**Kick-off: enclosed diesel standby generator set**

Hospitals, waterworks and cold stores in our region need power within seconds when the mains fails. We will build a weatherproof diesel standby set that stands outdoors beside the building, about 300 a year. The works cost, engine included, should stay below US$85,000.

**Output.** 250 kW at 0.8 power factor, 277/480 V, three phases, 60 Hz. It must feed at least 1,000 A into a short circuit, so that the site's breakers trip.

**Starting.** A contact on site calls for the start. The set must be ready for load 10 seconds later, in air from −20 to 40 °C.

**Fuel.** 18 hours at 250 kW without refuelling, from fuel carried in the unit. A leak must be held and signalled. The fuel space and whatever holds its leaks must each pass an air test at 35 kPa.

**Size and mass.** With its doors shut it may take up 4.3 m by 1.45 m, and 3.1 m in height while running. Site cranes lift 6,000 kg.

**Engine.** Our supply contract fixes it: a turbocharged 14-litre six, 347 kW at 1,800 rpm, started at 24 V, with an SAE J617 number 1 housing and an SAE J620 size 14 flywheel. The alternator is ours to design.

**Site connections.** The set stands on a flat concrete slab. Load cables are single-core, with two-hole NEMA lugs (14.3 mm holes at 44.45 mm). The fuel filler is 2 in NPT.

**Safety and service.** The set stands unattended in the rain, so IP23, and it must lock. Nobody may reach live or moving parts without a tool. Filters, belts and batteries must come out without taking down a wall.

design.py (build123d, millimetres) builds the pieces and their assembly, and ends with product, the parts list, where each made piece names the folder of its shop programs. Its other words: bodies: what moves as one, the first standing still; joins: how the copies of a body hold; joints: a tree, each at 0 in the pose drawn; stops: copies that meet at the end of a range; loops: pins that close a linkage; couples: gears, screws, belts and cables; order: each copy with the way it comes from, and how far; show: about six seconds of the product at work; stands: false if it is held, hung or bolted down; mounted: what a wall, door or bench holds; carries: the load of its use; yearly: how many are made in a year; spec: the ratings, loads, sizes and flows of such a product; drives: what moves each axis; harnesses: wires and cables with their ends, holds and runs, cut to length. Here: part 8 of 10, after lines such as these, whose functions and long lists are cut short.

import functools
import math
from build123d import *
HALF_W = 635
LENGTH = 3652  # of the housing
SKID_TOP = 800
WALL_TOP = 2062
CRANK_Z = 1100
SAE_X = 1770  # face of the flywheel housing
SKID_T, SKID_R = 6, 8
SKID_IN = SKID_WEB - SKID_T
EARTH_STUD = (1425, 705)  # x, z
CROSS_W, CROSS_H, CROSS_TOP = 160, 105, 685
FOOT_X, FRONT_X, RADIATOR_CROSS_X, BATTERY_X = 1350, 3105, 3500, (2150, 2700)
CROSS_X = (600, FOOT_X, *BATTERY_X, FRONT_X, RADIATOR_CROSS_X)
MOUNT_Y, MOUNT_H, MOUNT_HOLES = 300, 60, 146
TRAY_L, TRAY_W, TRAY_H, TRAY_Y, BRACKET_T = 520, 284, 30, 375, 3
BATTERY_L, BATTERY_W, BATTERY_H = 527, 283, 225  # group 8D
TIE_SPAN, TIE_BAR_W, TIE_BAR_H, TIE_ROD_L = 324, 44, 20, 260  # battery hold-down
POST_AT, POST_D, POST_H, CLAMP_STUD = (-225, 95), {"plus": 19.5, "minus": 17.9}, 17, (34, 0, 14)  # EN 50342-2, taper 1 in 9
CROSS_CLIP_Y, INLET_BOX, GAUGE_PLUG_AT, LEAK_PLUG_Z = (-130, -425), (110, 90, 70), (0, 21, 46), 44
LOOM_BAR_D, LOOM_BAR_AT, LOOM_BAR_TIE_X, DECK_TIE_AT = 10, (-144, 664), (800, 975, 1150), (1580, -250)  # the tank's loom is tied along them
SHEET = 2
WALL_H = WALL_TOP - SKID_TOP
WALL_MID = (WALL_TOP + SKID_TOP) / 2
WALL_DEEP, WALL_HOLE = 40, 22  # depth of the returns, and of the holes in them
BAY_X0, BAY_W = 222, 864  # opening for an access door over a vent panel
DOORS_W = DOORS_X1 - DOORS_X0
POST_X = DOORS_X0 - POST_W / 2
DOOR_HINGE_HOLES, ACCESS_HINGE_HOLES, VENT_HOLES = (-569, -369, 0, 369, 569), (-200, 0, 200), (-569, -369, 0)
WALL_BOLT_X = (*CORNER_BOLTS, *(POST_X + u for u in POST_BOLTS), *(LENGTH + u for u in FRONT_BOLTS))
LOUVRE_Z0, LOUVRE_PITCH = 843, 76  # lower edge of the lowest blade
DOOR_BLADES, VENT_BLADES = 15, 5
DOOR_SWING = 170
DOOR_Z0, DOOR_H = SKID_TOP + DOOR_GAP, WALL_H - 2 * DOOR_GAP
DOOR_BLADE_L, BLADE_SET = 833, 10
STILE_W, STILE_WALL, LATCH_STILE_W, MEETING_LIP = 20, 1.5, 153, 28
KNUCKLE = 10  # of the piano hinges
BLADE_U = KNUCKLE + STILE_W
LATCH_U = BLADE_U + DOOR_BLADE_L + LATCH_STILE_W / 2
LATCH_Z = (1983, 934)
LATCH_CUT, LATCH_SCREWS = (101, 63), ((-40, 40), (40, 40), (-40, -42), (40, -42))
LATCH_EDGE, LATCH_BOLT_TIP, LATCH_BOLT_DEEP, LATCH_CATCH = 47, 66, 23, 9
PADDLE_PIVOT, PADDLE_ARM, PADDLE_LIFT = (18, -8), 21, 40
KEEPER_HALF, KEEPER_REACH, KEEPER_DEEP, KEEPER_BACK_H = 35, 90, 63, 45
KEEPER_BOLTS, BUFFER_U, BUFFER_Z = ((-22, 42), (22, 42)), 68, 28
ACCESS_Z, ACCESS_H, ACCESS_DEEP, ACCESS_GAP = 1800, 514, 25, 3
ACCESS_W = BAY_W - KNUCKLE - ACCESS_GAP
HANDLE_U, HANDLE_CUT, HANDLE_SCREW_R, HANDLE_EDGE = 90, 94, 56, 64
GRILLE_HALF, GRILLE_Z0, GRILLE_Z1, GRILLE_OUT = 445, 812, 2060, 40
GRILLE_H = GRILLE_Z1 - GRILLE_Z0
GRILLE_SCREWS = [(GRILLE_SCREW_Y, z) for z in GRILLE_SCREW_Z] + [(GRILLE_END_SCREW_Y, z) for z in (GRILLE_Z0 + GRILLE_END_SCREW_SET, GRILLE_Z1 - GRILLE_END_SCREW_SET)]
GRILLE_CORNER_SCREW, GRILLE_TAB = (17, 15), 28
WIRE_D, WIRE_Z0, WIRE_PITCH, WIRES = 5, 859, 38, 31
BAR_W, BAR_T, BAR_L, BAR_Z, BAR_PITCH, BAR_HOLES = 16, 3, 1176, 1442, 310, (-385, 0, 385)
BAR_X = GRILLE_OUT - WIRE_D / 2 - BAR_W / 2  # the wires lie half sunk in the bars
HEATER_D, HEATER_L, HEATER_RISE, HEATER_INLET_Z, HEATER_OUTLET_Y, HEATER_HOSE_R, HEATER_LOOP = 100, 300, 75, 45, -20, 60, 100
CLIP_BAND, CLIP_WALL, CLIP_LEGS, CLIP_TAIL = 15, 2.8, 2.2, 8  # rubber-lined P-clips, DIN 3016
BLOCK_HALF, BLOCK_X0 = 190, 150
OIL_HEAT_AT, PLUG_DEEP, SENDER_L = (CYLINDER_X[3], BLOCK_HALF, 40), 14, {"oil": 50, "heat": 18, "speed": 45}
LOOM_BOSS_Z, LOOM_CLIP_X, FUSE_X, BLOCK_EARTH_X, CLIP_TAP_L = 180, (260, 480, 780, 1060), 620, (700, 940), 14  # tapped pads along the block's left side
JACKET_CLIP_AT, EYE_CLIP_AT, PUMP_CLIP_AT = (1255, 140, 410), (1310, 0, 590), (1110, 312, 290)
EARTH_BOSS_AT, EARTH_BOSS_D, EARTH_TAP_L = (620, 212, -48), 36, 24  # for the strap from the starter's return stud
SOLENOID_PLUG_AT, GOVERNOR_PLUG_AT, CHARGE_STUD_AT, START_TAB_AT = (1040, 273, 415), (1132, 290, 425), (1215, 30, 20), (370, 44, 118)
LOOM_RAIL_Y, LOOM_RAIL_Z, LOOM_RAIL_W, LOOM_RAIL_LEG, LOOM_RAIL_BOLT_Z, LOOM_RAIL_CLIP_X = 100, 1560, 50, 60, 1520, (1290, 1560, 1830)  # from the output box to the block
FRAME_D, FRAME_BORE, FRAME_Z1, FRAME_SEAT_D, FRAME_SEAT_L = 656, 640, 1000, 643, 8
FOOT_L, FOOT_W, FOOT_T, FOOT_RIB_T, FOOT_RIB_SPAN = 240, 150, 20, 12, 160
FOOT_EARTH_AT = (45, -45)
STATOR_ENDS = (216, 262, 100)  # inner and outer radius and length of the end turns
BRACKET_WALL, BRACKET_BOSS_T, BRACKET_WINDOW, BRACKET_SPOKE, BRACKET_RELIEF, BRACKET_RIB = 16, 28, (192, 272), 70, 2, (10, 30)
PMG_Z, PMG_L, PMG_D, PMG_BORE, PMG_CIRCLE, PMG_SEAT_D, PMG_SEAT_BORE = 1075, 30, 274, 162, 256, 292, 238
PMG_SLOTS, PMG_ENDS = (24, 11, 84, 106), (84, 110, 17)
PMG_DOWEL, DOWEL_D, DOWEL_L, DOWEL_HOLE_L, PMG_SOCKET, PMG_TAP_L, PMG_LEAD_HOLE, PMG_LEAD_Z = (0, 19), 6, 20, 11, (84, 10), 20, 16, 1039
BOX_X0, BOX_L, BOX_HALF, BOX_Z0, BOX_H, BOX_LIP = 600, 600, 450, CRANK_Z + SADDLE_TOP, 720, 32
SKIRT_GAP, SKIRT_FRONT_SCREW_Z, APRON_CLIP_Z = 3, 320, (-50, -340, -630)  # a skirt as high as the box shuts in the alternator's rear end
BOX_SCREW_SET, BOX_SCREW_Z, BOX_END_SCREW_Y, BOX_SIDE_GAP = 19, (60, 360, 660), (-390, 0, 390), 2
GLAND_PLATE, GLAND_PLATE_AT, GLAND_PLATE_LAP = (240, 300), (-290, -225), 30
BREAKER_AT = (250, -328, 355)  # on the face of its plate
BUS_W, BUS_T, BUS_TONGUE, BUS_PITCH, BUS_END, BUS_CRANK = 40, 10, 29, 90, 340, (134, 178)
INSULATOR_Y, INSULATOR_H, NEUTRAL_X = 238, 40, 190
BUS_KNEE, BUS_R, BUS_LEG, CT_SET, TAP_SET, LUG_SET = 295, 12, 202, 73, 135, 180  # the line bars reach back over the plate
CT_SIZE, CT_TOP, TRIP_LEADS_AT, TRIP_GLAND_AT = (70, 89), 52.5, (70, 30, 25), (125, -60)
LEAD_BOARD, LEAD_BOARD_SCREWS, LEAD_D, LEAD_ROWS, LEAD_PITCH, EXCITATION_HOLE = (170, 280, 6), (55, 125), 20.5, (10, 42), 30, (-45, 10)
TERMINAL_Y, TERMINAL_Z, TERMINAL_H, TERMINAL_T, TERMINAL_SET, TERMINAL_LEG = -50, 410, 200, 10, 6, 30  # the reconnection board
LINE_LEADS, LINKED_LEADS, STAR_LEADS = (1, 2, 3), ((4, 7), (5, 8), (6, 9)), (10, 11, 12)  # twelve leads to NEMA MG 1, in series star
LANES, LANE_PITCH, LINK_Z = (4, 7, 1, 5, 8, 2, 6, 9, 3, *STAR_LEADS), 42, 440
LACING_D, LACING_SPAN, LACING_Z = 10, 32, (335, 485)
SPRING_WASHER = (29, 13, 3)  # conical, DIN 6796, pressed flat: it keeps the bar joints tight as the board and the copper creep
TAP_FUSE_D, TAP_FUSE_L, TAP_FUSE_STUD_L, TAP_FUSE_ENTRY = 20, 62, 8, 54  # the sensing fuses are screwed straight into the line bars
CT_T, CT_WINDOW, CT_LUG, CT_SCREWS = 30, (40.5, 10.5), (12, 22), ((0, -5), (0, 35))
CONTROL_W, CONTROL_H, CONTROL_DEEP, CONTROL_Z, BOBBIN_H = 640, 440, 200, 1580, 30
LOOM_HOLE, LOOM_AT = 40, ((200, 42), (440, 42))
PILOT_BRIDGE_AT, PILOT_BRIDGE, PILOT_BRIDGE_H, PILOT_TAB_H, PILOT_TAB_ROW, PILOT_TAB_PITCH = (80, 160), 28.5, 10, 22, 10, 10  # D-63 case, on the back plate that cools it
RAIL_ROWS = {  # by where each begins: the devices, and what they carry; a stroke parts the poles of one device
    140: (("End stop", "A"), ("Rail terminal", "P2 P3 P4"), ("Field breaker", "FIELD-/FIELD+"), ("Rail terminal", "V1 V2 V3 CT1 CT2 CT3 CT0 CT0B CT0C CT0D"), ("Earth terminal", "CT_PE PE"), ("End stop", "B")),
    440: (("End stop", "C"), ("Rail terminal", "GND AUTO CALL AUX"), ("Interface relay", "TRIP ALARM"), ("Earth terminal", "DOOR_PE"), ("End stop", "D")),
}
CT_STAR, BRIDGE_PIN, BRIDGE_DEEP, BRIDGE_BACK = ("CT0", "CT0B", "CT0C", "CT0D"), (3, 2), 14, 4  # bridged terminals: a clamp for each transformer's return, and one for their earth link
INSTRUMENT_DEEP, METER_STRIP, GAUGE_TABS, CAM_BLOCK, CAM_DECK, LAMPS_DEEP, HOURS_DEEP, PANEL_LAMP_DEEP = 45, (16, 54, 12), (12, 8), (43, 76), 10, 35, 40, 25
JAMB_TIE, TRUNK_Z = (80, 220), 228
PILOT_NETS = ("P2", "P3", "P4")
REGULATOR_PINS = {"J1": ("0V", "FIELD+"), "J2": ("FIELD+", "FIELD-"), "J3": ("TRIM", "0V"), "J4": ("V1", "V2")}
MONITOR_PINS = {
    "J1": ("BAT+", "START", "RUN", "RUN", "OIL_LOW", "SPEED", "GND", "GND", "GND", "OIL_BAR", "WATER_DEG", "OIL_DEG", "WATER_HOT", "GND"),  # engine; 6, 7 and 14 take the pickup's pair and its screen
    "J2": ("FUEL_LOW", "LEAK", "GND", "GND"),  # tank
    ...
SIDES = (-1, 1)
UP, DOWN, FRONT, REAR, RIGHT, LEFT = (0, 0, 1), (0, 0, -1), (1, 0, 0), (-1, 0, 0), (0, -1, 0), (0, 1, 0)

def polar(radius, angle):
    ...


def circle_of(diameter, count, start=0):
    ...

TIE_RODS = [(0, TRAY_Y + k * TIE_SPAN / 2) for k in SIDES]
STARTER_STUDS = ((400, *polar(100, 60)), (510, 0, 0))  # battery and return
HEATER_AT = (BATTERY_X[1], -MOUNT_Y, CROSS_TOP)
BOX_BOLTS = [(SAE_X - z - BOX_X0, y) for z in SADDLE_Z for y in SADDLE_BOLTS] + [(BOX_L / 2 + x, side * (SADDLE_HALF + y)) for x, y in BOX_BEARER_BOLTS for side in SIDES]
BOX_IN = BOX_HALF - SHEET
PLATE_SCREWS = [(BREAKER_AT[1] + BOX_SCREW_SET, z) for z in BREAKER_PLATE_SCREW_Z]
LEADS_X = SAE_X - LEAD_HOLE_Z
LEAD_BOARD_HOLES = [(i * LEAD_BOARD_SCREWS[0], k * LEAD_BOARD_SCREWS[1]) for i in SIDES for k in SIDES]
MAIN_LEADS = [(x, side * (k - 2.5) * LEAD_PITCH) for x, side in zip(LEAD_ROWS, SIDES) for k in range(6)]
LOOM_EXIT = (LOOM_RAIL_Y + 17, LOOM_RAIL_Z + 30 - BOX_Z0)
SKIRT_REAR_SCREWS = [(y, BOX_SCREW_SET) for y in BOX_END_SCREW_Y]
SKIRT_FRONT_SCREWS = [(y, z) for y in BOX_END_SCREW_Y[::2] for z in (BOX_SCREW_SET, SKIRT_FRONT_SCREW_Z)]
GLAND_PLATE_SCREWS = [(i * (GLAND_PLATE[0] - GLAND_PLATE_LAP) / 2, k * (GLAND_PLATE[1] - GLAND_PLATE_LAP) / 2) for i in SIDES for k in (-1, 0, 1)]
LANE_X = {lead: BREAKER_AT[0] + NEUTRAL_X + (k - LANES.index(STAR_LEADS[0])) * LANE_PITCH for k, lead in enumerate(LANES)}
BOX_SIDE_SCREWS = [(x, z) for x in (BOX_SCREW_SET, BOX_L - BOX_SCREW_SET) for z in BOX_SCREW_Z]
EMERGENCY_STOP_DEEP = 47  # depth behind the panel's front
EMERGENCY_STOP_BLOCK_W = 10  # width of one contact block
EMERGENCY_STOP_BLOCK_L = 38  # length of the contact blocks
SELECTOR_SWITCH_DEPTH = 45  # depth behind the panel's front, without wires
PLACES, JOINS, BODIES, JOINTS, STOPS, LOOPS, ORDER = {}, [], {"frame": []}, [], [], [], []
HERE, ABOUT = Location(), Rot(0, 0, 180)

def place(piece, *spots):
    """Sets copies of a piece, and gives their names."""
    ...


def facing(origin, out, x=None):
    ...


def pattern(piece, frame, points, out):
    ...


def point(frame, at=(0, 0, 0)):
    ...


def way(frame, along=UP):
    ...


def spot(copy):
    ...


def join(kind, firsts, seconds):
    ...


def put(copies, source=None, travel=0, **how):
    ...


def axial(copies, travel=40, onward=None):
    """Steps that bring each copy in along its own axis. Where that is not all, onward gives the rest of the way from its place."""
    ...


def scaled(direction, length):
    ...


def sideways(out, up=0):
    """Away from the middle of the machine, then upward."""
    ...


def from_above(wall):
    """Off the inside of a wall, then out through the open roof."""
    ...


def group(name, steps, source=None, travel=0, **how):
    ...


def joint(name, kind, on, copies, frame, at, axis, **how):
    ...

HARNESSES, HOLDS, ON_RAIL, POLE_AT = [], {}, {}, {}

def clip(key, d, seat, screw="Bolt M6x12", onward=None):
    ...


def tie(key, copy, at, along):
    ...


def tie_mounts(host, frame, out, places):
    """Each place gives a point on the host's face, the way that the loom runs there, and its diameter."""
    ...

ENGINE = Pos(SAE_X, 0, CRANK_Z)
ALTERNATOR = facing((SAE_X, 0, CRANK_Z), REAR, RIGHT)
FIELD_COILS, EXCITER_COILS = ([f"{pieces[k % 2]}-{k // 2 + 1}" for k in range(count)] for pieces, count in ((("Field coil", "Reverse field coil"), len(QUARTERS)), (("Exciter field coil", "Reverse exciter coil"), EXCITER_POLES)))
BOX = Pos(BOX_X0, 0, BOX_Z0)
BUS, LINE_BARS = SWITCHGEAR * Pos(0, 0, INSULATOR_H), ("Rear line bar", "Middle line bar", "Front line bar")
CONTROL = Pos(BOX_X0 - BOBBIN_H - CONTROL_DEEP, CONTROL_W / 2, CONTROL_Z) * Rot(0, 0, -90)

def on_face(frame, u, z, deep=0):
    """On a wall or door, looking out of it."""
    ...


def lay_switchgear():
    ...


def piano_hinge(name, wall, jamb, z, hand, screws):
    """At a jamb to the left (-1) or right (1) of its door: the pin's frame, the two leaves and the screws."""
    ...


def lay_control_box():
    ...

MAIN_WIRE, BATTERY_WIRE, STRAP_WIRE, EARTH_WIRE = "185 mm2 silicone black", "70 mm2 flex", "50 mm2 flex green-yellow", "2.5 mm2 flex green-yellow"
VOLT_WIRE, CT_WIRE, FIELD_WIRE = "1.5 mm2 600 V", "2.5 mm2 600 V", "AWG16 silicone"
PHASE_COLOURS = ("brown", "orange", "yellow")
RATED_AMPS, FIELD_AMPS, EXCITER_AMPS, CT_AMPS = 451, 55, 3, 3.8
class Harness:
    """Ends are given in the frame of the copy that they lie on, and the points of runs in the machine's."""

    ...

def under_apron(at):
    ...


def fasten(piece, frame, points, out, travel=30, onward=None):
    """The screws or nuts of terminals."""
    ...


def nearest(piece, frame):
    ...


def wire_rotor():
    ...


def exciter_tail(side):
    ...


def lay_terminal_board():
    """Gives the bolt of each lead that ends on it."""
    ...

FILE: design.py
def wire_main_leads():
    bolts = lay_terminal_board()
    bars = [(pole * BUS_PITCH, BUS_T) for pole in (-1, 0, 1)] + [(NEUTRAL_X, 2 * BUS_T)]
    bolts.update(zip(LINE_LEADS, fasten("Bolt M12x40", BUS, [(u, BUS_KNEE + grip, -LUG_SET) for u, grip in bars], LEFT, 42)))
    for piece, drop in (("Spring washer", 0), ("Nut M12", SPRING_WASHER[2])):
        fasten(piece, BUS, [(u, BUS_KNEE - drop, -LUG_SET) for u, _ in bars], RIGHT, 42, lambda at: (scaled(FRONT, BUS_PITCH / 2), scaled(UP, BOX_H)))
    loom, board = Harness("Main leads"), spot("Lead board-1")
    nets = {lead: f"L{lead}" for lead in LINE_LEADS} | {lead: f"LINK{k}" for k, pair in enumerate(LINKED_LEADS, 1) for lead in pair} | dict.fromkeys(STAR_LEADS, "N")
    for lead, (x, y) in zip(LANES, MAIN_LEADS):
        name, to_line = f"T{lead}", lead in LINE_LEADS
        loom.end(name + " tail", "Stator winding-1", "lead", (LEADS_X + x, y, CRANK_Z + math.sqrt(STATOR_ENDS[1] ** 2 - y**2)), UP, frame=HERE)
        loom.ring(name + " lug", bolts[lead], 12, LEFT if to_line else DOWN, mm2=185)  # tube lug 185-12, DIN 46235
        HOLDS[name] = {"by": "Lead board-1", "at": point(board, (x, y, LEAD_BOARD[2] / 2)), "along": UP}
        lacings = [tie(f"{name} lacing {k}", "Terminal board-1", point(BOX, (LANE_X[lead], TERMINAL_Y + LEAD_D / 2, z)), UP) for k, z in enumerate(LACING_Z, 1) if to_line]
        loom.single(nets[lead], MAIN_WIRE, RATED_AMPS, name + " tail", name, *lacings, name + " lug")


def wire_batteries():
    clamps = []
    for battery, pole, toward in ((1, "minus", REAR), (1, "plus", RIGHT), (2, "minus", RIGHT), (2, "plus", FRONT)):
        post = point(spot(f"Battery-{battery}"), (POST_AT[0], POST_AT[1] * (-1 if pole == "plus" else 1), BATTERY_H))
        clamps += place(pole.capitalize() + " clamp", facing(post, UP, toward))
        join("clamp", clamps[-1:], [f"Battery-{battery}"])
    ORDER.extend(axial(clamps))
    nuts = fasten("Nut M10", HERE, [point(spot(clamp), CLAMP_STUD) for clamp in clamps], UP)
    studs = fasten("Lug nut", spot("Starter-1"), STARTER_STUDS, FRONT)
    earth = fasten("Bolt M10x20", ENGINE, [EARTH_BOSS_AT], LEFT)
    loom = Harness("Battery cables")
    for key, clamp, nut, out in zip(("minus", "link plus", "link minus", "plus"), clamps, nuts, (LEFT, RIGHT, RIGHT, LEFT)):
        loom.ring(key, clamp, 10, out, nut)
    for key, nut in zip(("solenoid", "return"), studs):
        loom.ring(key, "Starter-1", 12, LEFT, nut)
    loom.single("BATTERY+", BATTERY_WIRE + " red", 45, "plus", "solenoid")
    loom.single("BATTERY_LINK", BATTERY_WIRE + " red", 45, "link plus", "link minus")
    loom.single("GND", BATTERY_WIRE + " black", 45, "minus", "return")
    loom.ring("strap", "Starter-1", 12, DOWN, studs[1])
    loom.ring("block", earth[0], 10, REAR)
    loom.single("GND", BATTERY_WIRE + " black", 45, "strap", "block")
    return studs[0]


def wire_earths():
    foot = fasten("Bolt M10x20", spot("Foot plate-1"), [(*FOOT_EARTH_AT, FOOT_T)], UP)
    loom = Harness("Earth straps")
    loom.ring("bar", "Bolt M8x25-1", 8, FRONT, nearest("Nut M8", spot("Bolt M8x25-1")))
    loom.ring("saddle", nearest("Bolt M10x20", BOX * Pos(*BOX_BOLTS[2])), 10, REAR)
    loom.ring("foot", foot[0], 10, RIGHT)
    loom.ring("skid", nearest("Bolt M12x30", Pos(EARTH_STUD[0], -SKID_IN, EARTH_STUD[1])), 12, UP)
    loom.single("PE", STRAP_WIRE, 0, "bar", "saddle")
    loom.single("PE", STRAP_WIRE, 0, "foot", "skid")


def wire_heater():
    seat = Pos(BATTERY_X[0], -MOUNT_Y, CROSS_TOP)
    ORDER.append(put(place("Mains box", seat), path=[[0, 0, 130], [0, -500, 0]]))
    fasten("Bolt M10x20", seat, [(0, k * MOUNT_HOLES / 2, 6) for k in SIDES], UP, 140, sideways(500))
    clip("heater clip", 8, facing((HEATER_AT[0], CROSS_CLIP_Y[1], CROSS_TOP), UP, LEFT))
    loom = Harness("Heater cable")
    loom.end("mains", "Mains box-1", "screw", (INLET_BOX[0] / 2 + 20, 0, INLET_BOX[2] / 2), FRONT, LEFT)
    loom.end("heater", "Coolant heater-1", "lead", (HEATER_L / 2 + 25, -62, HEATER_RISE), RIGHT, FRONT)
    loom.run("mains", "heater clip", "heater")
    loom.cables.append({"kind": "3x1.5 cable", "d": 8, "from": "mains", "to": "heater", "cores": [["MAINS1", "1", "1", "brown", 5.2], ["MAINS2", "2", "2", "black", 5.2], ["PE", "3", "3", "green-yellow", 0]]})


def wire_alternator():
    """Excitation, sensing and current transformers, to the lower side of the rail."""
    taps = fasten("Sensing fuse", BUS, [(pole * BUS_PITCH, BUS_KNEE, -TAP_SET) for pole in (-1, 0, 1)], RIGHT, 60, lambda at: (scaled(LEFT, 2 * BOX_HALF),))
    loom, inlet = Harness("Pilot leads", "@PMG stator"), point(ALTERNATOR, (0, BRACKET_WINDOW[0] + 3, FRAME_Z1 + BRACKET_WALL / 2))
    loom.end("winding", "PMG winding-1", "lead", (0, sum(PMG_ENDS[:2]) / 2, -PMG_ENDS[2]), DOWN, FRONT)
    loom.end("plug", "End bracket-1", "Mini-Fit 1x3", inlet, REAR, LEFT, HERE, fitted_in_place=True)
    loom.run("winding", point(ALTERNATOR, (0, PMG_SEAT_D / 2 - 12, PMG_LEAD_Z)), "plug", cover="sleeve")
    for k, net in enumerate(PILOT_NETS, 1):
        loom.wire(net, FIELD_WIRE + " white", EXCITER_AMPS, f"winding.{k}", f"plug.{k}")
    loom, hole = Harness("Alternator loom"), point(spot("Lead board-1"), (EXCITATION_HOLE[0], 0, LEAD_BOARD[2] / 2))
    _, y, z = point(CONTROL, (LOOM_AT[0][0], 0, LOOM_AT[0][1]))
    HOLDS["lead board"] = {"by": "Lead board-1", "at": hole, "along": UP}
    loom.breakout("exciters", (hole[0], 0, 1385), UP)
    loom.breakout("behind grommets", (BOX_X0 + 40, y, z), FRONT)
    loom.breakout("under rail", (BOX_X0 - 55, y, z), FRONT)
    loom.end("pilot", "End bracket-1", "Mini-Fit 1x3", inlet, FRONT, LEFT, HERE, fitted_in_place=True, mates="Pilot leads.plug")
    loom.run("pilot", "exciters", cover="sleeve")
    loom.run("exciters", "lead board", "floor rear", "behind grommets", "under rail", cover="sleeve")
    loom.run("behind grommets", "rear wall lower", "rear wall upper", "plate 1", "plate 2", "plate 3", cover="ties")
    for k, net in enumerate(PILOT_NETS, 1):
        loom.wire(net, FIELD_WIRE + " white", EXCITER_AMPS, f"pilot.{k}", "X" + net)
    for net, coil, side, colour in (("FIELD+", 3, -1, "red"), ("FIELD-", 2, 1, "black")):
        loom.end(net, EXCITER_COILS[coil - 1], "lead", exciter_tail(side), UP)
        loom.run(net, "exciters")
        loom.wire(net, f"{FIELD_WIRE} {colour}", EXCITER_AMPS, net, "X" + net)
    for k, (tap, colour) in enumerate(zip(taps, PHASE_COLOURS), 1):
        loom.end(f"tap {k}", tap, "ferrule", (-TAP_FUSE_D / 2, 0, TAP_FUSE_ENTRY), REAR)
        loom.end(f"CT{k}", f"Current transformer-{k}", "ferrule", (0, CT_TOP, CT_T / 2), LEFT, FRONT, pitch=20)
        loom.run(f"plate {k}", f"tap {k}")
        loom.run(f"plate {k}", f"CT{k}")
        loom.wire(f"V{k}", f"{CT_WIRE} {colour}", 0.1, f"tap {k}", f"XV{k}")
        loom.wire(f"CT{k}", CT_WIRE + " black", CT_AMPS, f"CT{k}.1", f"XCT{k}")
        loom.wire("CT0", CT_WIRE + " white", CT_AMPS, f"CT{k}.2", "X" + CT_STAR[k - 1])
    loom.wire("CT0>PE", EARTH_WIRE, 0, "X" + CT_STAR[-1], "XCT_PE")
    loom.ring("earth bar", "Bolt M8x25-2", 8, UP, nearest("Nut M8", spot("Bolt M8x25-2")))
    loom.run("earth bar", "plate 1")
    loom.wire("PE", EARTH_WIRE, 0, "earth bar", "XPE")
    for net in AC_NETS:
        loom.run("under rail", loom.rail(net, -1))


AC_NETS = [net for _, nets in RAIL_ROWS[min(RAIL_ROWS)][1:-1] for net in nets.replace("/", " ").split()]
METER_NETS = [net for net in AC_NETS if net not in (*CT_STAR[1:], "CT_PE")]


def wire_meters():
    """From the upper side of the rail to the regulator and the meter door."""
    loom = Harness("Meter loom")
    for net in METER_NETS:
        loom.rail(net, 1)
    for reference in REGULATOR_PINS:
        loom.board(reference, "Regulator board-1", reference)
    for k, key in enumerate(("watts", "amps", "hertz", "volts"), 1):
        loom.end(key, f"Panel meter-{k}", "ferrule", (0, 0, -INSTRUMENT_DEEP - METER_STRIP[2] / 2), FRONT, LEFT, pitch=10 if key == "watts" else 20)
    for key, side in (("volt decks", 1), ("amp decks", -1)):
        loom.end(key, "Phase selector contacts-1", "ferrule", (0, side * CAM_BLOCK[0] / 2, -(CAM_BLOCK[1] + 20) / 2), (0, side, 0), DOWN, pitch=CAM_DECK)
    loom.end("trimmer", "Voltage trimmer-1", "solder", (0, 0, -20), DOWN, LEFT, pitch=8)
    loom.ring("door", "Earth stud-1", 5, UP, "Nut M5-1")
    loom.breakout("over sensing terminals", point(CONTROL, (195, CONTROL_DEEP - 14, TRUNK_Z)), LEFT)
    loom.run("over transformer terminals", "over sensing terminals", "over pilot terminals", "meter jamb", cover="ties")
    loom.run("meter jamb", "meter door top", cover="spiral")
    loom.run("meter door top", "meter door upper", "meter door middle", "meter door lower", cover="ties")
    branches = {"over transformer terminals": ("XCT1", "XCT2", "XCT3", "XCT0", "XPE"), "over sensing terminals": ("XV1", "XV2", "XV3", "J3", "J4"),
                "meter door upper": ("volts", "trimmer", "volt decks"), "meter door middle": ("hertz", "amp decks", "amps"), "meter door lower": ("watts", "door")}
    for hold, keys in branches.items():
        for key in keys:
            loom.run(hold, key)
    loom.end("bridge in", "Pilot rectifier-1", "spade 6.3", (0, -PILOT_TAB_ROW, PILOT_TAB_H), UP, FRONT, pitch=PILOT_TAB_PITCH)  # all five receptacles are fully insulated
    loom.end("bridge out", "Pilot rectifier-1", "spade 6.3", (0, PILOT_TAB_ROW, PILOT_TAB_H), UP, FRONT, pitch=2 * PILOT_TAB_PITCH)
    loom.breakout("pilot wires", point(CONTROL, (150, CONTROL_DEEP - 65, TRUNK_Z - 15)), REAR)
    loom.run("pilot wires", "bridge in", cover="ties")
    for k, net in enumerate(PILOT_NETS, 1):
        loom.run("pilot wires", "X" + net)
        loom.wire(net, "1.5 mm2 white", EXCITER_AMPS, "X" + net, f"bridge in.{k}")
    loom.run("bridge out", "J1")
    for k, (net, colour) in enumerate(zip(REGULATOR_PINS["J1"], ("blue", "red")), 1):
        loom.wire(net, "1.5 mm2 " + colour, EXCITER_AMPS, f"bridge out.{k}", f"J1.{k}")
    loom.breakout("under J2", point(CONTROL, (174, CONTROL_DEEP - 32, TRUNK_Z)), UP)
    loom.run("J2", "under J2")
    for k, (net, colour) in enumerate(zip(REGULATOR_PINS["J2"], ("red", "black")), 1):
        loom.run("under J2", "X" + net)
        loom.wire(net, "1.5 mm2 " + colour, EXCITER_AMPS, "X" + net, f"J2.{k}")
    for k, colour in enumerate(PHASE_COLOURS, 1):
        loom.wire(f"V{k}", f"{VOLT_WIRE} {colour}", 0.1, *[f"J4.{k}"] * (k < 3), f"XV{k}", f"volt decks.{k}", f"watts.{k}")
    for k in (1, 2):
        loom.wire(f"METER{k}", VOLT_WIRE + " black", 0.1, f"volt decks.{k + 3}", f"volts.{k}", f"hertz.{k}")
        loom.wire(REGULATOR_PINS["J3"][k - 1], "0.75 mm2 blue", 0.01, f"J3.{k}", f"trimmer.{k}")
    for net, *pins in (("CT1", "XCT1", "watts.4"), ("CT1A", "watts.5", "amp decks.1"), ("CT2", "XCT2", "amp decks.2"), ("CT3", "XCT3", "amp decks.3"), ("AMPS", "amp decks.4", "amps.1"), ("CT0", "XCT0", "amp decks.5", "amps.2")):
        loom.wire(net, CT_WIRE + (" white" if net == "CT0" else " black"), CT_AMPS, *pins)
    loom.wire("PE", EARTH_WIRE, 0, "XPE", "door")


def monitor_pin(reference, net):
    return f"{reference}.{MONITOR_PINS[reference].index(net) + 1}"


def wire_engine_door():
    loom, gauges = Harness("Engine door loom"), ("battery volts", "OIL_DEG", "WATER_DEG", "OIL_BAR", "SPEED")
    for reference in ("J3", "J4"):
        loom.board(reference, "Monitor board-1", reference)
    for k, key in enumerate(gauges, 1):
        loom.end(key, f"Engine gauge-{k}", "spade 6.3", (0, 0, -INSTRUMENT_DEEP - GAUGE_TABS[1]), DOWN, LEFT, pitch=GAUGE_TABS[0] * (2 if k == 1 else 1))
    loom.end("hours", "Hour meter-1", "spade 6.3", (0, 0, -HOURS_DEEP - GAUGE_TABS[1]), DOWN, LEFT, pitch=GAUGE_TABS[0])
    loom.end("lamps", "Annunciator-1", "pluggable 3.81 13", (0, 0, -LAMPS_DEEP), DOWN, LEFT)
    loom.end("panel lamp", "Panel lamp-1", "spade 6.3", (0, 0, -PANEL_LAMP_DEEP - GAUGE_TABS[1]), DOWN, LEFT, pitch=GAUGE_TABS[0])
    for side, name in zip(SIDES, ("out", "in")):
        for switch in ("Run", "Reset"):
            loom.end(f"{switch.lower()} {name}", switch + " switch contacts-1", "ferrule", (0, -side * 20, 8 - SELECTOR_SWITCH_DEPTH), (0, -side, 0), FRONT, pitch=20)
        loom.end("stop " + name, "Stop button contacts-1", "ferrule", (-EMERGENCY_STOP_BLOCK_W / 2, side * EMERGENCY_STOP_BLOCK_L / 2, 8 - EMERGENCY_STOP_DEEP), (0, side, 0))
    loom.ring("door", "Earth stud-2", 5, UP, "Nut M5-2")
    loom.run("beside monitor", "engine jamb", "engine door top", cover="spiral")
    loom.run("engine door top", point(spot("Engine door-1"), (-20, 10, 180)), "engine door upper", "engine door middle", "engine door lower", "engine door corner", cover="ties")
    branches = {"beside monitor": ("J3", "J4", loom.rail("DOOR_PE", 1)), "engine door top": ("lamps", "run out", "reset out", "panel lamp"), "engine door upper": ("OIL_BAR", "WATER_DEG"),
                "engine door middle": ("OIL_DEG", "run in", "reset in"), "engine door lower": ("battery volts", "SPEED", "door"), "engine door corner": ("hours", "stop in", "stop out")}
    for hold, keys in branches.items():
        for key in keys:
            loom.run(hold, key)
    feed = lambda net, colour, amps, *pins: loom.wire(net, "0.5 mm2 flex " + colour, amps, monitor_pin("J3", net), *pins)
    feed("+24V", "red", 0.15, "panel lamp.1", "stop in")
    feed("SAFE", "orange", 0.1, "run in.1", "stop out", "run in.2")
    feed("CALL", "yellow", 0.01, "run out.1")
    feed("AUTO", "violet", 0.01, "run out.2")
    instruments = (*gauges[3::-1], "SPEED", "hours")
    feed("GAUGES", "red", 0.4, *[key + ".1" for key in instruments])
    feed("GND", "black", 0.45, "reset in.1", *[key + ".2" for key in instruments], "reset in.2")
    for net, colour in zip(gauges[1:], ("grey", "blue", "brown", "white")):
        feed(net, colour, 0.05, net + ".3")
    loom.wire("PANEL_LAMP", "0.5 mm2 flex white", 0.05, "reset out.2", "panel lamp.2")
    loom.wire("RESET", "AWG22 blue", 0.01, monitor_pin("J4", "RESET"), "reset out.1")  # clears a latched fault and tests the lamps
    for k, net in enumerate(MONITOR_PINS["J4"][:-1], 1):
        loom.wire(net, "AWG22 " + ("red" if net == "+24V" else "grey"), 0.12 if net == "+24V" else 0.01, f"J4.{k}", f"lamps.{k}")
    loom.wire("PE", EARTH_WIRE, 0, "XDOOR_PE", "door")

    # The site's remote start contact and alarm come to the lower side of these terminals
    loom = Harness("Rail loom")
    loom.board("J5", "Monitor board-1", "J5")
    loom.breakout("fan", point(CONTROL, (470, CONTROL_DEEP - 55, 240)), UP)
    loom.run("J5", "fan")
    for net in MONITOR_PINS["J5"]:
        loom.run("fan", loom.rail(net, 1))
        loom.wire(net, "0.75 mm2 " + {"AUX": "red", "GND": "black"}.get(net, "blue"), 0.1, monitor_pin("J5", net), "X" + net)
    loom.wire("AUX", "0.75 mm2 red", 0.02, "XAUX", "XTRIP.2", "XALARM.2")

def wire_engine(starter_nut):
    rails, blocks, aprons = ([f"{name} clip {k + 1}" for k in range(len(places))] for name, places in (("rail", LOOM_RAIL_CLIP_X), ("block", LOOM_CLIP_X), ("apron", APRON_CLIP_Z)))
    for key, x in zip(rails, LOOM_RAIL_CLIP_X):
        clip(key, 12, facing((x, LOOM_RAIL_Y, LOOM_RAIL_Z), UP, LEFT))
    for key, x, d in zip(blocks, LOOM_CLIP_X, (12, 15, 15, 12)):
        clip(key, d, ENGINE * facing((x, BLOCK_HALF, LOOM_BOSS_Z), LEFT, DOWN))
    for key, d, at, out, legs in (("pump clip", 10, PUMP_CLIP_AT, LEFT, REAR), ("jacket clip", 6, JACKET_CLIP_AT, LEFT, FRONT), ("eye clip", 6, EYE_CLIP_AT, FRONT, DOWN)):
        clip(key, d, ENGINE * facing(at, out, legs))
    for key, z in zip(aprons, APRON_CLIP_Z):
        clip(key, 6, BOX * facing((0, CROSS_CLIP_Y[0], z), REAR, RIGHT), "Small screw")
    for key, x in zip(("skid clip 1", "skid clip 2"), CROSS_X):
        clip(key, 6, facing((x, CROSS_CLIP_Y[0], CROSS_TOP), UP, RIGHT), onward=under_apron if x == BOX_X0 else None)
    ORDER.extend(axial(pattern("Fuse holder", ENGINE, [(FUSE_X, BLOCK_HALF, LOOM_BOSS_Z)], LEFT)))
    *earths, _ = fasten("Bolt M6x12", ENGINE, [(x, BLOCK_HALF + CLIP_LEGS * (x == FUSE_X), LOOM_BOSS_Z) for x in (*BLOCK_EARTH_X, FUSE_X)], LEFT)
    charge_nut = fasten("Nut M8", spot("Charging alternator-1"), [CHARGE_STUD_AT], REAR)
    loom, at = Harness("Engine loom"), lambda *p: point(ENGINE, p)
    for reference in ("J1", "J2"):
        loom.board(reference, "Monitor board-1", reference, fitted_in_place=True)
    for key, copy, kind, ways in (("oil", "Oil pressure sender-1", "oil", 2), ("oil heat", "Oil temperature sender-1", "heat", 2), ("water", "Coolant sender-1", "heat", 2), ("pickup", "Speed pickup-1", "speed", 6)):
        loom.plug(key, copy, (0, 0, SENDER_L[kind]), UP, ways)
    loom.plug("fuel valve", "Fuel pump-1", SOLENOID_PLUG_AT, LEFT)
    loom.plug("governor", "Fuel pump-1", GOVERNOR_PLUG_AT, LEFT, 6)
    loom.plug("level", "Fuel gauge-1", GAUGE_PLUG_AT, LEFT, fitted_in_place=True)
    loom.plug("leak", "Leak switch-1", (0, 0, LEAK_PLUG_Z), UP, fitted_in_place=True)
    loom.end("start", "Starter-1", "spade 6.3", START_TAB_AT, UP)
    loom.ring("feed", "Starter-1", 12, RIGHT, starter_nut)
    loom.ring("charge", "Starter-1", 12, (0, *polar(1, 120)), starter_nut)
    loom.ring("charger", "Charging alternator-1", 8, DOWN, charge_nut[0])
    loom.ring("earth", earths[0], 6, FRONT)
    loom.ring("pump earth", earths[1], 6, FRONT)
    for key, side in (("fuse in", -1), ("fuse out", 1)):
        loom.end(key, "Fuse holder-1", "lead", (18, side * 18, 7), (0, side, 0))
    loom.end("shunt trip", "Breaker case-1", "ferrule", TRIP_LEADS_AT, FRONT, LEFT, pitch=6)
    _, y, z = point(CONTROL, (LOOM_AT[1][0], 0, LOOM_AT[1][1]))
    loom.run("under monitor", "over grommet", cover="ties")
    loom.run("over grommet", (BOX_X0 - 60, y, z), (BOX_X0, y, z), "floor right 1", "floor right 2", "floor front", point(BOX, (BOX_L, *LOOM_EXIT)), *rails, at(115, 160, 465), at(140, 195, 380), at(170, 200, 190), *blocks, cover="braid")
    loom.run(blocks[3], at(1110, 300, 180), "pump clip", cover="braid")
    loom.run(blocks[3], at(1260, 165, 215), "jacket clip", at(1320, 150, 490), "eye clip", at(1320, -280, 600), "water", cover="braid")
    bars = [tie(f"bar tie {k}", "Loom bar-1", (x, LOOM_BAR_AT[0], LOOM_BAR_AT[1] + LOOM_BAR_D / 2 + 2.5), FRONT) for k, x in enumerate(LOOM_BAR_TIE_X, 1)]
    loom.run("over grommet", "tank gland", *aprons, (BOX_X0 - 45, LOOM_BAR_AT[0], 720), "skid clip 1", *bars, "skid clip 2", (FOOT_X + CROSS_W / 2 + 15, -160, 700), "deck tie", "level", cover="sleeve")
    loom.run("skid clip 1", "leak", cover="sleeve")
    loom.run("floor right 2", "trip gland", "shunt trip", cover="sleeve")
    branches = {"under monitor": ("J1", "J2"), "over grommet": [loom.rail(net, -1) for net in ("GND", "AUX", "TRIP")], rails[2]: ("pickup",), blocks[0]: ("start",), blocks[1]: ("feed", "charge", "fuse in", "oil heat"),
                blocks[2]: ("fuse out", "earth", "oil"), blocks[3]: ("pump earth", "charger"), "pump clip": ("fuel valve", "governor")}
    for hold, keys in branches.items():
        for key in keys:
            loom.run(hold, key, **({"cover": "sleeve"} if loom.ends[key].get("by", "").startswith("Deutsch") else {}))
    loads = {1: ("fuse out", "red", 4.5), 2: ("start", "white", 2), 3: ("fuel valve.1", "orange", 1), 4: ("governor.1", "orange", 2.4), 5: ("oil.2", "violet", 0.01), 8: ("earth", "black", 1),
             10: ("oil.1", "brown", 0.05), 11: ("water.1", "blue", 0.05), 12: ("oil heat.1", "grey", 0.05), 13: ("water.2", "yellow", 0.05)}
    for k, (load, colour, amps) in loads.items():
        loom.wire(MONITOR_PINS["J1"][k - 1], f"{'AWG16' if amps >= 1 else '0.75 mm2'} {colour}", amps, f"J1.{k}", load)
    for k, (net, load, colour) in enumerate(zip(MONITOR_PINS["J2"], ("level.1", "leak.1", "level.2", "leak.2"), ("blue", "yellow", "black", "black")), 1):
        loom.wire(net, "0.75 mm2 " + colour, 0.01, f"J2.{k}", load)
    loom.wire("BATTERY+", "16 mm2 silicone red", 45, "charger", "charge")
    loom.wire("BATTERY+", "2.5 mm2 red", 4.5, "feed", "fuse in")
    loom.wire("GND", "AWG16 black", 2.4, "governor.2", "pump earth", "fuel valve.2")
    loom.pair("pickup", "J1", ("SPEED", 1, 6), ("GND", 2, 7), ("GND", 3, 14))  # pins 3 and 6 end blind in the pickup, so each screen is earthed at one end
    loom.pair("pickup", "governor", ("GOVERNOR_SPEED1", 4, 3), ("GOVERNOR_SPEED2", 5, 4), ("GND", 6, 5))  # the pickup's second coil
    for net, colour, *pins in (("AUX", "red", "XAUX", "XTRIP.1"), ("SHUNT", "orange", "XTRIP.2", "shunt trip.1"), ("GND", "black", "XGND", "shunt trip.2")):
        loom.wire(net, "0.75 mm2 " + colour, 1, *pins)


def lay_wiring():
    floor, plate = BOX_Z0 + BRACKET_T, BREAKER_AT[1] + BRACKET_T
    board = place("Lead board", Pos(LEADS_X, 0, floor))
    mounts = tie_mounts(["Box floor-1"], HERE, UP, {"floor rear": ((790, 60, floor), FRONT, 10), "floor right 1": ((740, -170, floor), FRONT, 13), "floor right 2": ((1010, -170, floor), FRONT, 13), "floor front": ((1090, -20, floor), LEFT, 13)})
    mounts += tie_mounts(["Box rear-1"], BOX, FRONT, {"rear wall lower": ((SHEET, -20, 265), LEFT, 12), "rear wall upper": ((SHEET, -180, 390), UP, 12)})
    mounts += tie_mounts(["Breaker plate-1"], HERE, LEFT, {f"plate {k + 1}": ((700 + k * BUS_PITCH, plate, 1960), FRONT, d) for k, d in enumerate((12, 10, 8))})
    ORDER.extend([put(board, UP, 750), *axial(pattern("Bolt M6x12", spot(board[0]), [(*p, LEAD_BOARD[2]) for p in LEAD_BOARD_HOLES], UP)), *axial(mounts), *axial(pattern("Grommet", BOX, [(BOX_L, *LOOM_EXIT)], FRONT)),
                  put(place("Loom rail", Pos(0, LOOM_RAIL_Y, 0)), LEFT, 200)])
    for piece, x, out in (("Bolt M8x20", BOX_X0 + BOX_L + SKID_T, FRONT), ("Nut M8", BOX_X0 + BOX_L - SHEET, REAR), ("Bolt M8x20", SAE_X + BLOCK_X0 - SKID_T, REAR)):
        fasten(piece, HERE, [(x, LOOM_RAIL_Y, LOOM_RAIL_BOLT_Z)], out)
    wire_rotor()
    wire_main_leads()
    wire_earths()
    wire_alternator()
    wire_meters()
    wire_engine_door()
    wire_engine(wire_batteries())
    wire_heater()
    boots = {clamp: place("Post boot", spot(clamp)) for clamp in ("Plus clamp-1", "Plus clamp-2", "Minus clamp-2")}
    for piece, unit, at, out in (("Starter boot", "Starter-1", STARTER_STUDS[0], FRONT), ("Charger boot", "Charging alternator-1", CHARGE_STUD_AT, REAR)):
        boots[unit] = pattern(piece, spot(unit), [at], out)
    for stud, boot in boots.items():
        join("press", boot, [stud])
        ORDER.extend(axial(boot))


def lay_output_box():
    middle = BOX * Pos(BOX_L / 2, 0, 0)
    ends = lambda piece, places: pattern(piece, BOX, [(0, *p) for p in places], REAR) + pattern(piece, BOX, [(BOX_L, *p) for p in places], FRONT)

    def bolted(places):
        grip = SHEET + BRACKET_T
        nuts = pattern("Nut M8", BOX, [(grip, *p) for p in places], FRONT) + pattern("Nut M8", BOX, [(BOX_L - grip, *p) for p in places], REAR)
        return axial(ends("Bolt M8x16", places)) + axial(nuts, 20, lambda at: (scaled(UP, BOX_H),))

    def end_wall(piece, frame, x, turn):
        panel, bracket = place(piece, frame), place("Terminal bracket", BOX * Pos(x, TERMINAL_Y - TERMINAL_T, TERMINAL_Z) * turn)
        join("weld", bracket, panel)
        return group(piece.lower(), [put(panel), put(bracket, way(frame, FRONT), 50)], UP, 1500)

    skirt, entry = BOX * Pos(0, 0, -BOX_H), BOX * Pos(0, *GLAND_PLATE_AT)
    ORDER.extend([put(place("Box floor", middle), UP, 800), *axial(pattern("Bolt M10x20", BOX, [(*p, BRACKET_T) for p in BOX_BOLTS], UP)),
                  *end_wall("Box front", BOX * Pos(BOX_L, 0, 0) * ABOUT, BOX_L - SHEET, Rot(0, 180, 0)), put(place("Skirt floor", middle * Pos(0, 0, -BOX_H)), path=[[-520, 0, 0], [0, 0, 100], [-700, 0, 0]]),
                  *axial(pattern("Box screw", skirt, [(BOX_L, *p) for p in SKIRT_FRONT_SCREWS], FRONT), 20, sideways(110, 1500)),
                  *end_wall("Box rear", BOX, SHEET, HERE), *axial(pattern("Box screw", skirt, [(0, *p) for p in SKIRT_REAR_SCREWS], REAR)), *bolted([(y, BOX_SCREW_SET) for y in BOX_END_SCREW_Y]),
                  put(place("Gland plate", entry), REAR, 40), *axial(pattern("Small screw", entry, [(-BRACKET_T, *p) for p in GLAND_PLATE_SCREWS], REAR)),
                  *group("switchgear", lay_switchgear(), UP, 750), *bolted(PLATE_SCREWS), *lay_control_box()])
    lay_wiring()
    ORDER.extend([put(place("Box lid", middle * Pos(0, 0, BOX_H) * Rot(180, 0, 0)), UP, 60), *axial(ends("Box screw", [(y, BOX_H - BOX_SCREW_SET) for y in BOX_END_SCREW_Y]))])
    for piece, frame, side in (("Breaker cover", BOX, -1), ("Box side", BOX, 1), ("Box side", skirt, -1), ("Box side", skirt, 1)):
        panel = place(piece, frame * Pos(0, BOX_IN if side > 0 else -BOX_HALF, 0))
        ORDER.extend([put(panel, (0, side, 0), 60), *axial(pattern("Box screw", frame, [(x, side * BOX_HALF, z) for x, z in BOX_SIDE_SCREWS], (0, side, 0)))])


def lay_batteries():
    top = CROSS_TOP + BRACKET_T + BATTERY_H
    ties = [(x, y) for x in BATTERY_X for _, y in TIE_RODS]
    ORDER.extend([put(place("Battery", *[Pos(x, TRAY_Y, CROSS_TOP + BRACKET_T) * turn for x, turn in zip(BATTERY_X, (ABOUT, HERE))]), UP, 300),
                  *axial(pattern("Tie rod", HERE, [(*p, CROSS_TOP - 2 * SKID_T + TIE_ROD_L) for p in ties], UP)), put(place("Battery bar", *[Pos(x, TRAY_Y, top) for x in BATTERY_X]), UP, 40),
                  *axial(pattern("Nut M8", HERE, [(*p, top + BRACKET_T) for p in ties], UP))])


def wall(side, start, end):
    """From the left jamb of an opening as seen from outside; y points into the housing."""
    return Pos(start, -HALF_W, 0) if side < 0 else Pos(end, HALF_W, 0) * ABOUT


def lay_grille():
    base, half = Pos(LENGTH, 0, GRILLE_Z0), GRILLE_HALF - SHEET - BAR_T / 2
    right, left = place("Grille side right", base * Pos(0, -GRILLE_HALF, 0)), place("Grille side left", base * Pos(0, GRILLE_HALF, 0))
    rails = place("Grille rail", base, base * Pos(0, 0, GRILLE_H) * Rot(180, 0, 0))
    bars = place("Grille bar", *[Pos(LENGTH + BAR_X, y, BAR_Z) for y in (-half, -BAR_PITCH, 0, BAR_PITCH, half)])
    wires = place("Grille wire", *[Pos(LENGTH + GRILLE_OUT - WIRE_D / 2, 0, WIRE_Z0 + k * WIRE_PITCH) for k in range(WIRES)])
    join("weld", wires, bars)  # resistance welded
    screws = []
    for side in SIDES:
        screws += pattern("Panel screw", base, [(GRILLE_CORNER_SCREW[0], side * GRILLE_HALF, z) for z in (GRILLE_CORNER_SCREW[1], GRILLE_H - GRILLE_CORNER_SCREW[1])], (0, side, 0))
        screws += pattern("Screw M5x8", HERE, [(LENGTH + BAR_X, side * GRILLE_HALF, BAR_Z + z) for z in BAR_HOLES], (0, side, 0))
    return [put(bars[:1]), put(wires, FRONT, 20), put(bars[1:], REAR, 30), put(right, RIGHT, 20), put(left, LEFT, 20), put(rails[:1], DOWN, 40), put(rails[1:], UP, 40), *axial(screws)]


def lay_louvred_doors(name, frame):
    keepers = place("Upper keeper", frame * Pos(LATCH_U, 0, WALL_TOP)) + place("Lower keeper", frame * Pos(LATCH_U, 0, SKID_TOP))
    buffers = place("Door buffer", *[on_face(frame, LATCH_U + BUFFER_U, z, KEEPER_DEEP - BRACKET_T) for z in (WALL_TOP - BUFFER_Z, SKID_TOP + BUFFER_Z)])
    bolts = pattern("Panel screw", frame, [(LATCH_U + u, v, WALL_TOP - BRACKET_T) for u, v in KEEPER_BOLTS], DOWN) + pattern("Bolt M8x16", frame, [(LATCH_U + u, v, SKID_TOP + BRACKET_T) for u, v in KEEPER_BOLTS], UP)
    for buffer, bracket in zip(buffers, keepers):
        join("glue", [buffer], [bracket])
    out = way(frame, RIGHT)
    ORDER.extend([put(keepers, out, 80), *axial(bolts, 120, lambda at: (scaled(out, 100),)), put(buffers, out, 80)])
    first, second = name + " latch door", name + " second door"
    released = {f"{name} {end} paddle": PADDLE_LIFT for end in ("upper", "lower")}
    meeting = place("Meeting stile", frame * Pos(DOORS_W - BLADE_U - DOOR_BLADE_L, 0, DOOR_Z0))
    latch_stile = place("Latch stile", frame * Pos(LATCH_U, 0, DOOR_Z0))
    latches = [on_face(frame, LATCH_U, z) * turn for z, turn in zip(LATCH_Z, (HERE, ABOUT))]
    catches = [place("Latch bolt", latch) for latch in latches]
    for door, hand, jamb, start, edge in ((second, 1, DOORS_W, DOORS_W - BLADE_U - DOOR_BLADE_L, meeting), (first, -1, 0, BLADE_U, latch_stile)):
        stile = place("Hinge stile", frame * Pos(jamb - hand * (KNUCKLE + STILE_W / 2), 0, DOOR_Z0))
        level = lambda k: frame * Pos(start, BLADE_SET, LOUVRE_Z0 + k * LOUVRE_PITCH)
        blades = place("Door sill", frame * Pos(start, BLADE_SET, DOOR_Z0)) + place("Door blade", *map(level, range(DOOR_BLADES))) + place("Door head", level(DOOR_BLADES))
        pin, leaves, screws = piano_hinge("Door hinge", frame, jamb, WALL_MID, hand, DOOR_HINGE_HOLES)
        join("weld", blades, stile + edge)
        join("weld", leaves[1:], stile)
        steps = [put(stile), put(blades, way(pin, FRONT), 30), put(edge, way(pin, FRONT), 30), put(leaves, way(pin, REAR), 30)]
        ORDER.extend([*group(door, steps, out, 100), *axial(screws, 20, from_above(frame))])
        joint(door, "hinge", "frame", stile + blades + edge + leaves[1:], pin, (0, 0, 0), DOWN, range=[0, DOOR_SWING], after=released if hand < 0 else {**released, first: 90},
              holds_by=catches[1] + keepers[1:] if hand < 0 else meeting + latch_stile)
        STOPS.append({"joint": door, "at": 0, "between": latch_stile + meeting if hand < 0 else meeting + buffers[:1]})
        for end, latch, bolt in zip(("upper", "lower"), latches, catches) if hand < 0 else ():
            lever, slider = f"{name} {end} paddle", f"{name} {end} bolt"
            body, paddle = place("Paddle latch body", latch), place("Latch paddle", latch)
            rivets = pattern("Small screw", latch, [(*p, 2.5) for p in LATCH_SCREWS], UP)
            BODIES[door] += body + rivets
            finger = (0, PADDLE_PIVOT[0], PADDLE_PIVOT[1] - PADDLE_ARM)
            joint(lever, "hinge", door, paddle, latch, (0, *PADDLE_PIVOT), REAR, range=[0, PADDLE_LIFT], holds_by=body + paddle)
            joint(slider, "slide", door, bolt, latch, finger, RIGHT, range=[0, round(PADDLE_ARM * math.sin(math.radians(PADDLE_LIFT)), 1)], holds_by=body + bolt)
            LOOPS.append({"between": [slider, lever], "type": "slot", "at": point(latch, finger), "axis": way(latch, FRONT), "along": way(latch)})
            ORDER.extend([put(body + paddle + bolt, out, 60, turn={"at": point(latch, (0, LATCH_EDGE, 2.5)), "axis": way(latch, REAR), "angle": 85}), *axial(rivets)])


def lay_bay(name, frame, jamb):
    """A vent panel, and the access door over it, whose cam turns behind the jamb."""
    out, along = way(frame, RIGHT), way(frame, FRONT)
    stiles = place("Vent stile", frame * Pos(0, 0, SKID_TOP), frame * Pos(BAY_W - SHEET, 0, SKID_TOP))
    level = lambda k: frame * Pos(SHEET, 0, LOUVRE_Z0 + k * LOUVRE_PITCH)
    panel = place("Vent panel", level(VENT_BLADES))
    blades = place("Vent sill", frame * Pos(SHEET, 0, SKID_TOP + ACCESS_GAP)) + place("Vent blade", *map(level, range(VENT_BLADES))) + panel
    join("weld", blades, stiles)
    screws = [s for u, source in ((-SHEET, REAR), (BAY_W + SHEET, FRONT)) for s in pattern("Small screw", frame, [(u, WALL_HOLE, WALL_MID + z) for z in VENT_HOLES], source)]
    ORDER.extend([*group(name + " vent", [put(stiles[:1]), put(blades, along, 30), put(stiles[1:], along, 30)], out, 60), *axial(screws, 20, from_above(frame))])
    door, (pin, leaves, screws) = place("Access door", frame * Pos(ACCESS_GAP + ACCESS_W / 2, 0, ACCESS_Z)), piano_hinge("Access hinge", frame, BAY_W, ACCESS_Z, 1, ACCESS_HINGE_HOLES)
    latch = on_face(frame, HANDLE_U, ACCESS_Z)
    dish, handle = place("Handle dish", latch), place("Tee handle", latch)
    rivets = pattern("Small screw", latch, [(*p, 2.5) for p in circle_of(2 * HANDLE_SCREW_R, 4, 45)], UP)
    join("weld", leaves[1:], door)
    joint(name + " access door", "hinge", "frame", door + leaves[1:] + dish + rivets, pin, (0, 0, 0), DOWN, range=[0, DOOR_SWING], after={name + " handle": 90}, holds_by=handle + [jamb])
    joint(name + " handle", "hinge", name + " access door", handle, latch, (0, 0, 0), UP, range=[0, 90], holds_by=dish + handle)
    STOPS.append({"joint": name + " access door", "at": 0, "between": door + panel})
    ORDER.extend([*group(name + " access door", [put(door), put(leaves, along, 30)], out, 60), *axial(screws, 20, from_above(frame)),
                  put(dish + handle, out, 80, turn={"at": point(latch, (-HANDLE_EDGE, 0, 2.5)), "axis": way(latch, RIGHT), "angle": 80}), *axial(rivets)])


def lay_walls():
    fronts = place("Front corner right", Pos(LENGTH, -HALF_W, WALL_MID)) + place("Front corner left", Pos(LENGTH, HALF_W, WALL_MID))
    posts = place("Rear corner", Pos(0, -HALF_W, WALL_MID), Pos(0, HALF_W, WALL_MID) * Rot(180, 0, 0)) + place("Door post", *[wall(side, POST_X, POST_X) * Pos(0, 0, WALL_MID) for side in SIDES])
    grille = pattern("Panel screw", HERE, [(LENGTH, side * y, z) for side in SIDES for y, z in GRILLE_SCREWS], FRONT)
    feet = [(x, side * (HALF_W - WALL_HOLE)) for side in SIDES for x in WALL_BOLT_X]
    rails = place("Roof rail right", Pos(0, 0, WALL_TOP)) + place("Roof rail left", Pos(0, 0, WALL_TOP))
    ORDER.extend([*group("front wall", [*lay_grille(), put(fronts[:1], RIGHT, 100), put(fronts[1:], LEFT, 100), *axial(grille)], FRONT, 600), put(posts, UP, 1500),
                  *axial(pattern("Bolt M8x16", HERE, [(*p, SKID_TOP + SHEET) for p in feet], UP), 40, sideways(-45, WALL_H)), put(rails, UP, 300),
                  *axial(pattern("Panel screw", HERE, [(*p, WALL_TOP - SHEET) for p in feet], DOWN), 30, sideways(-70, 400))])
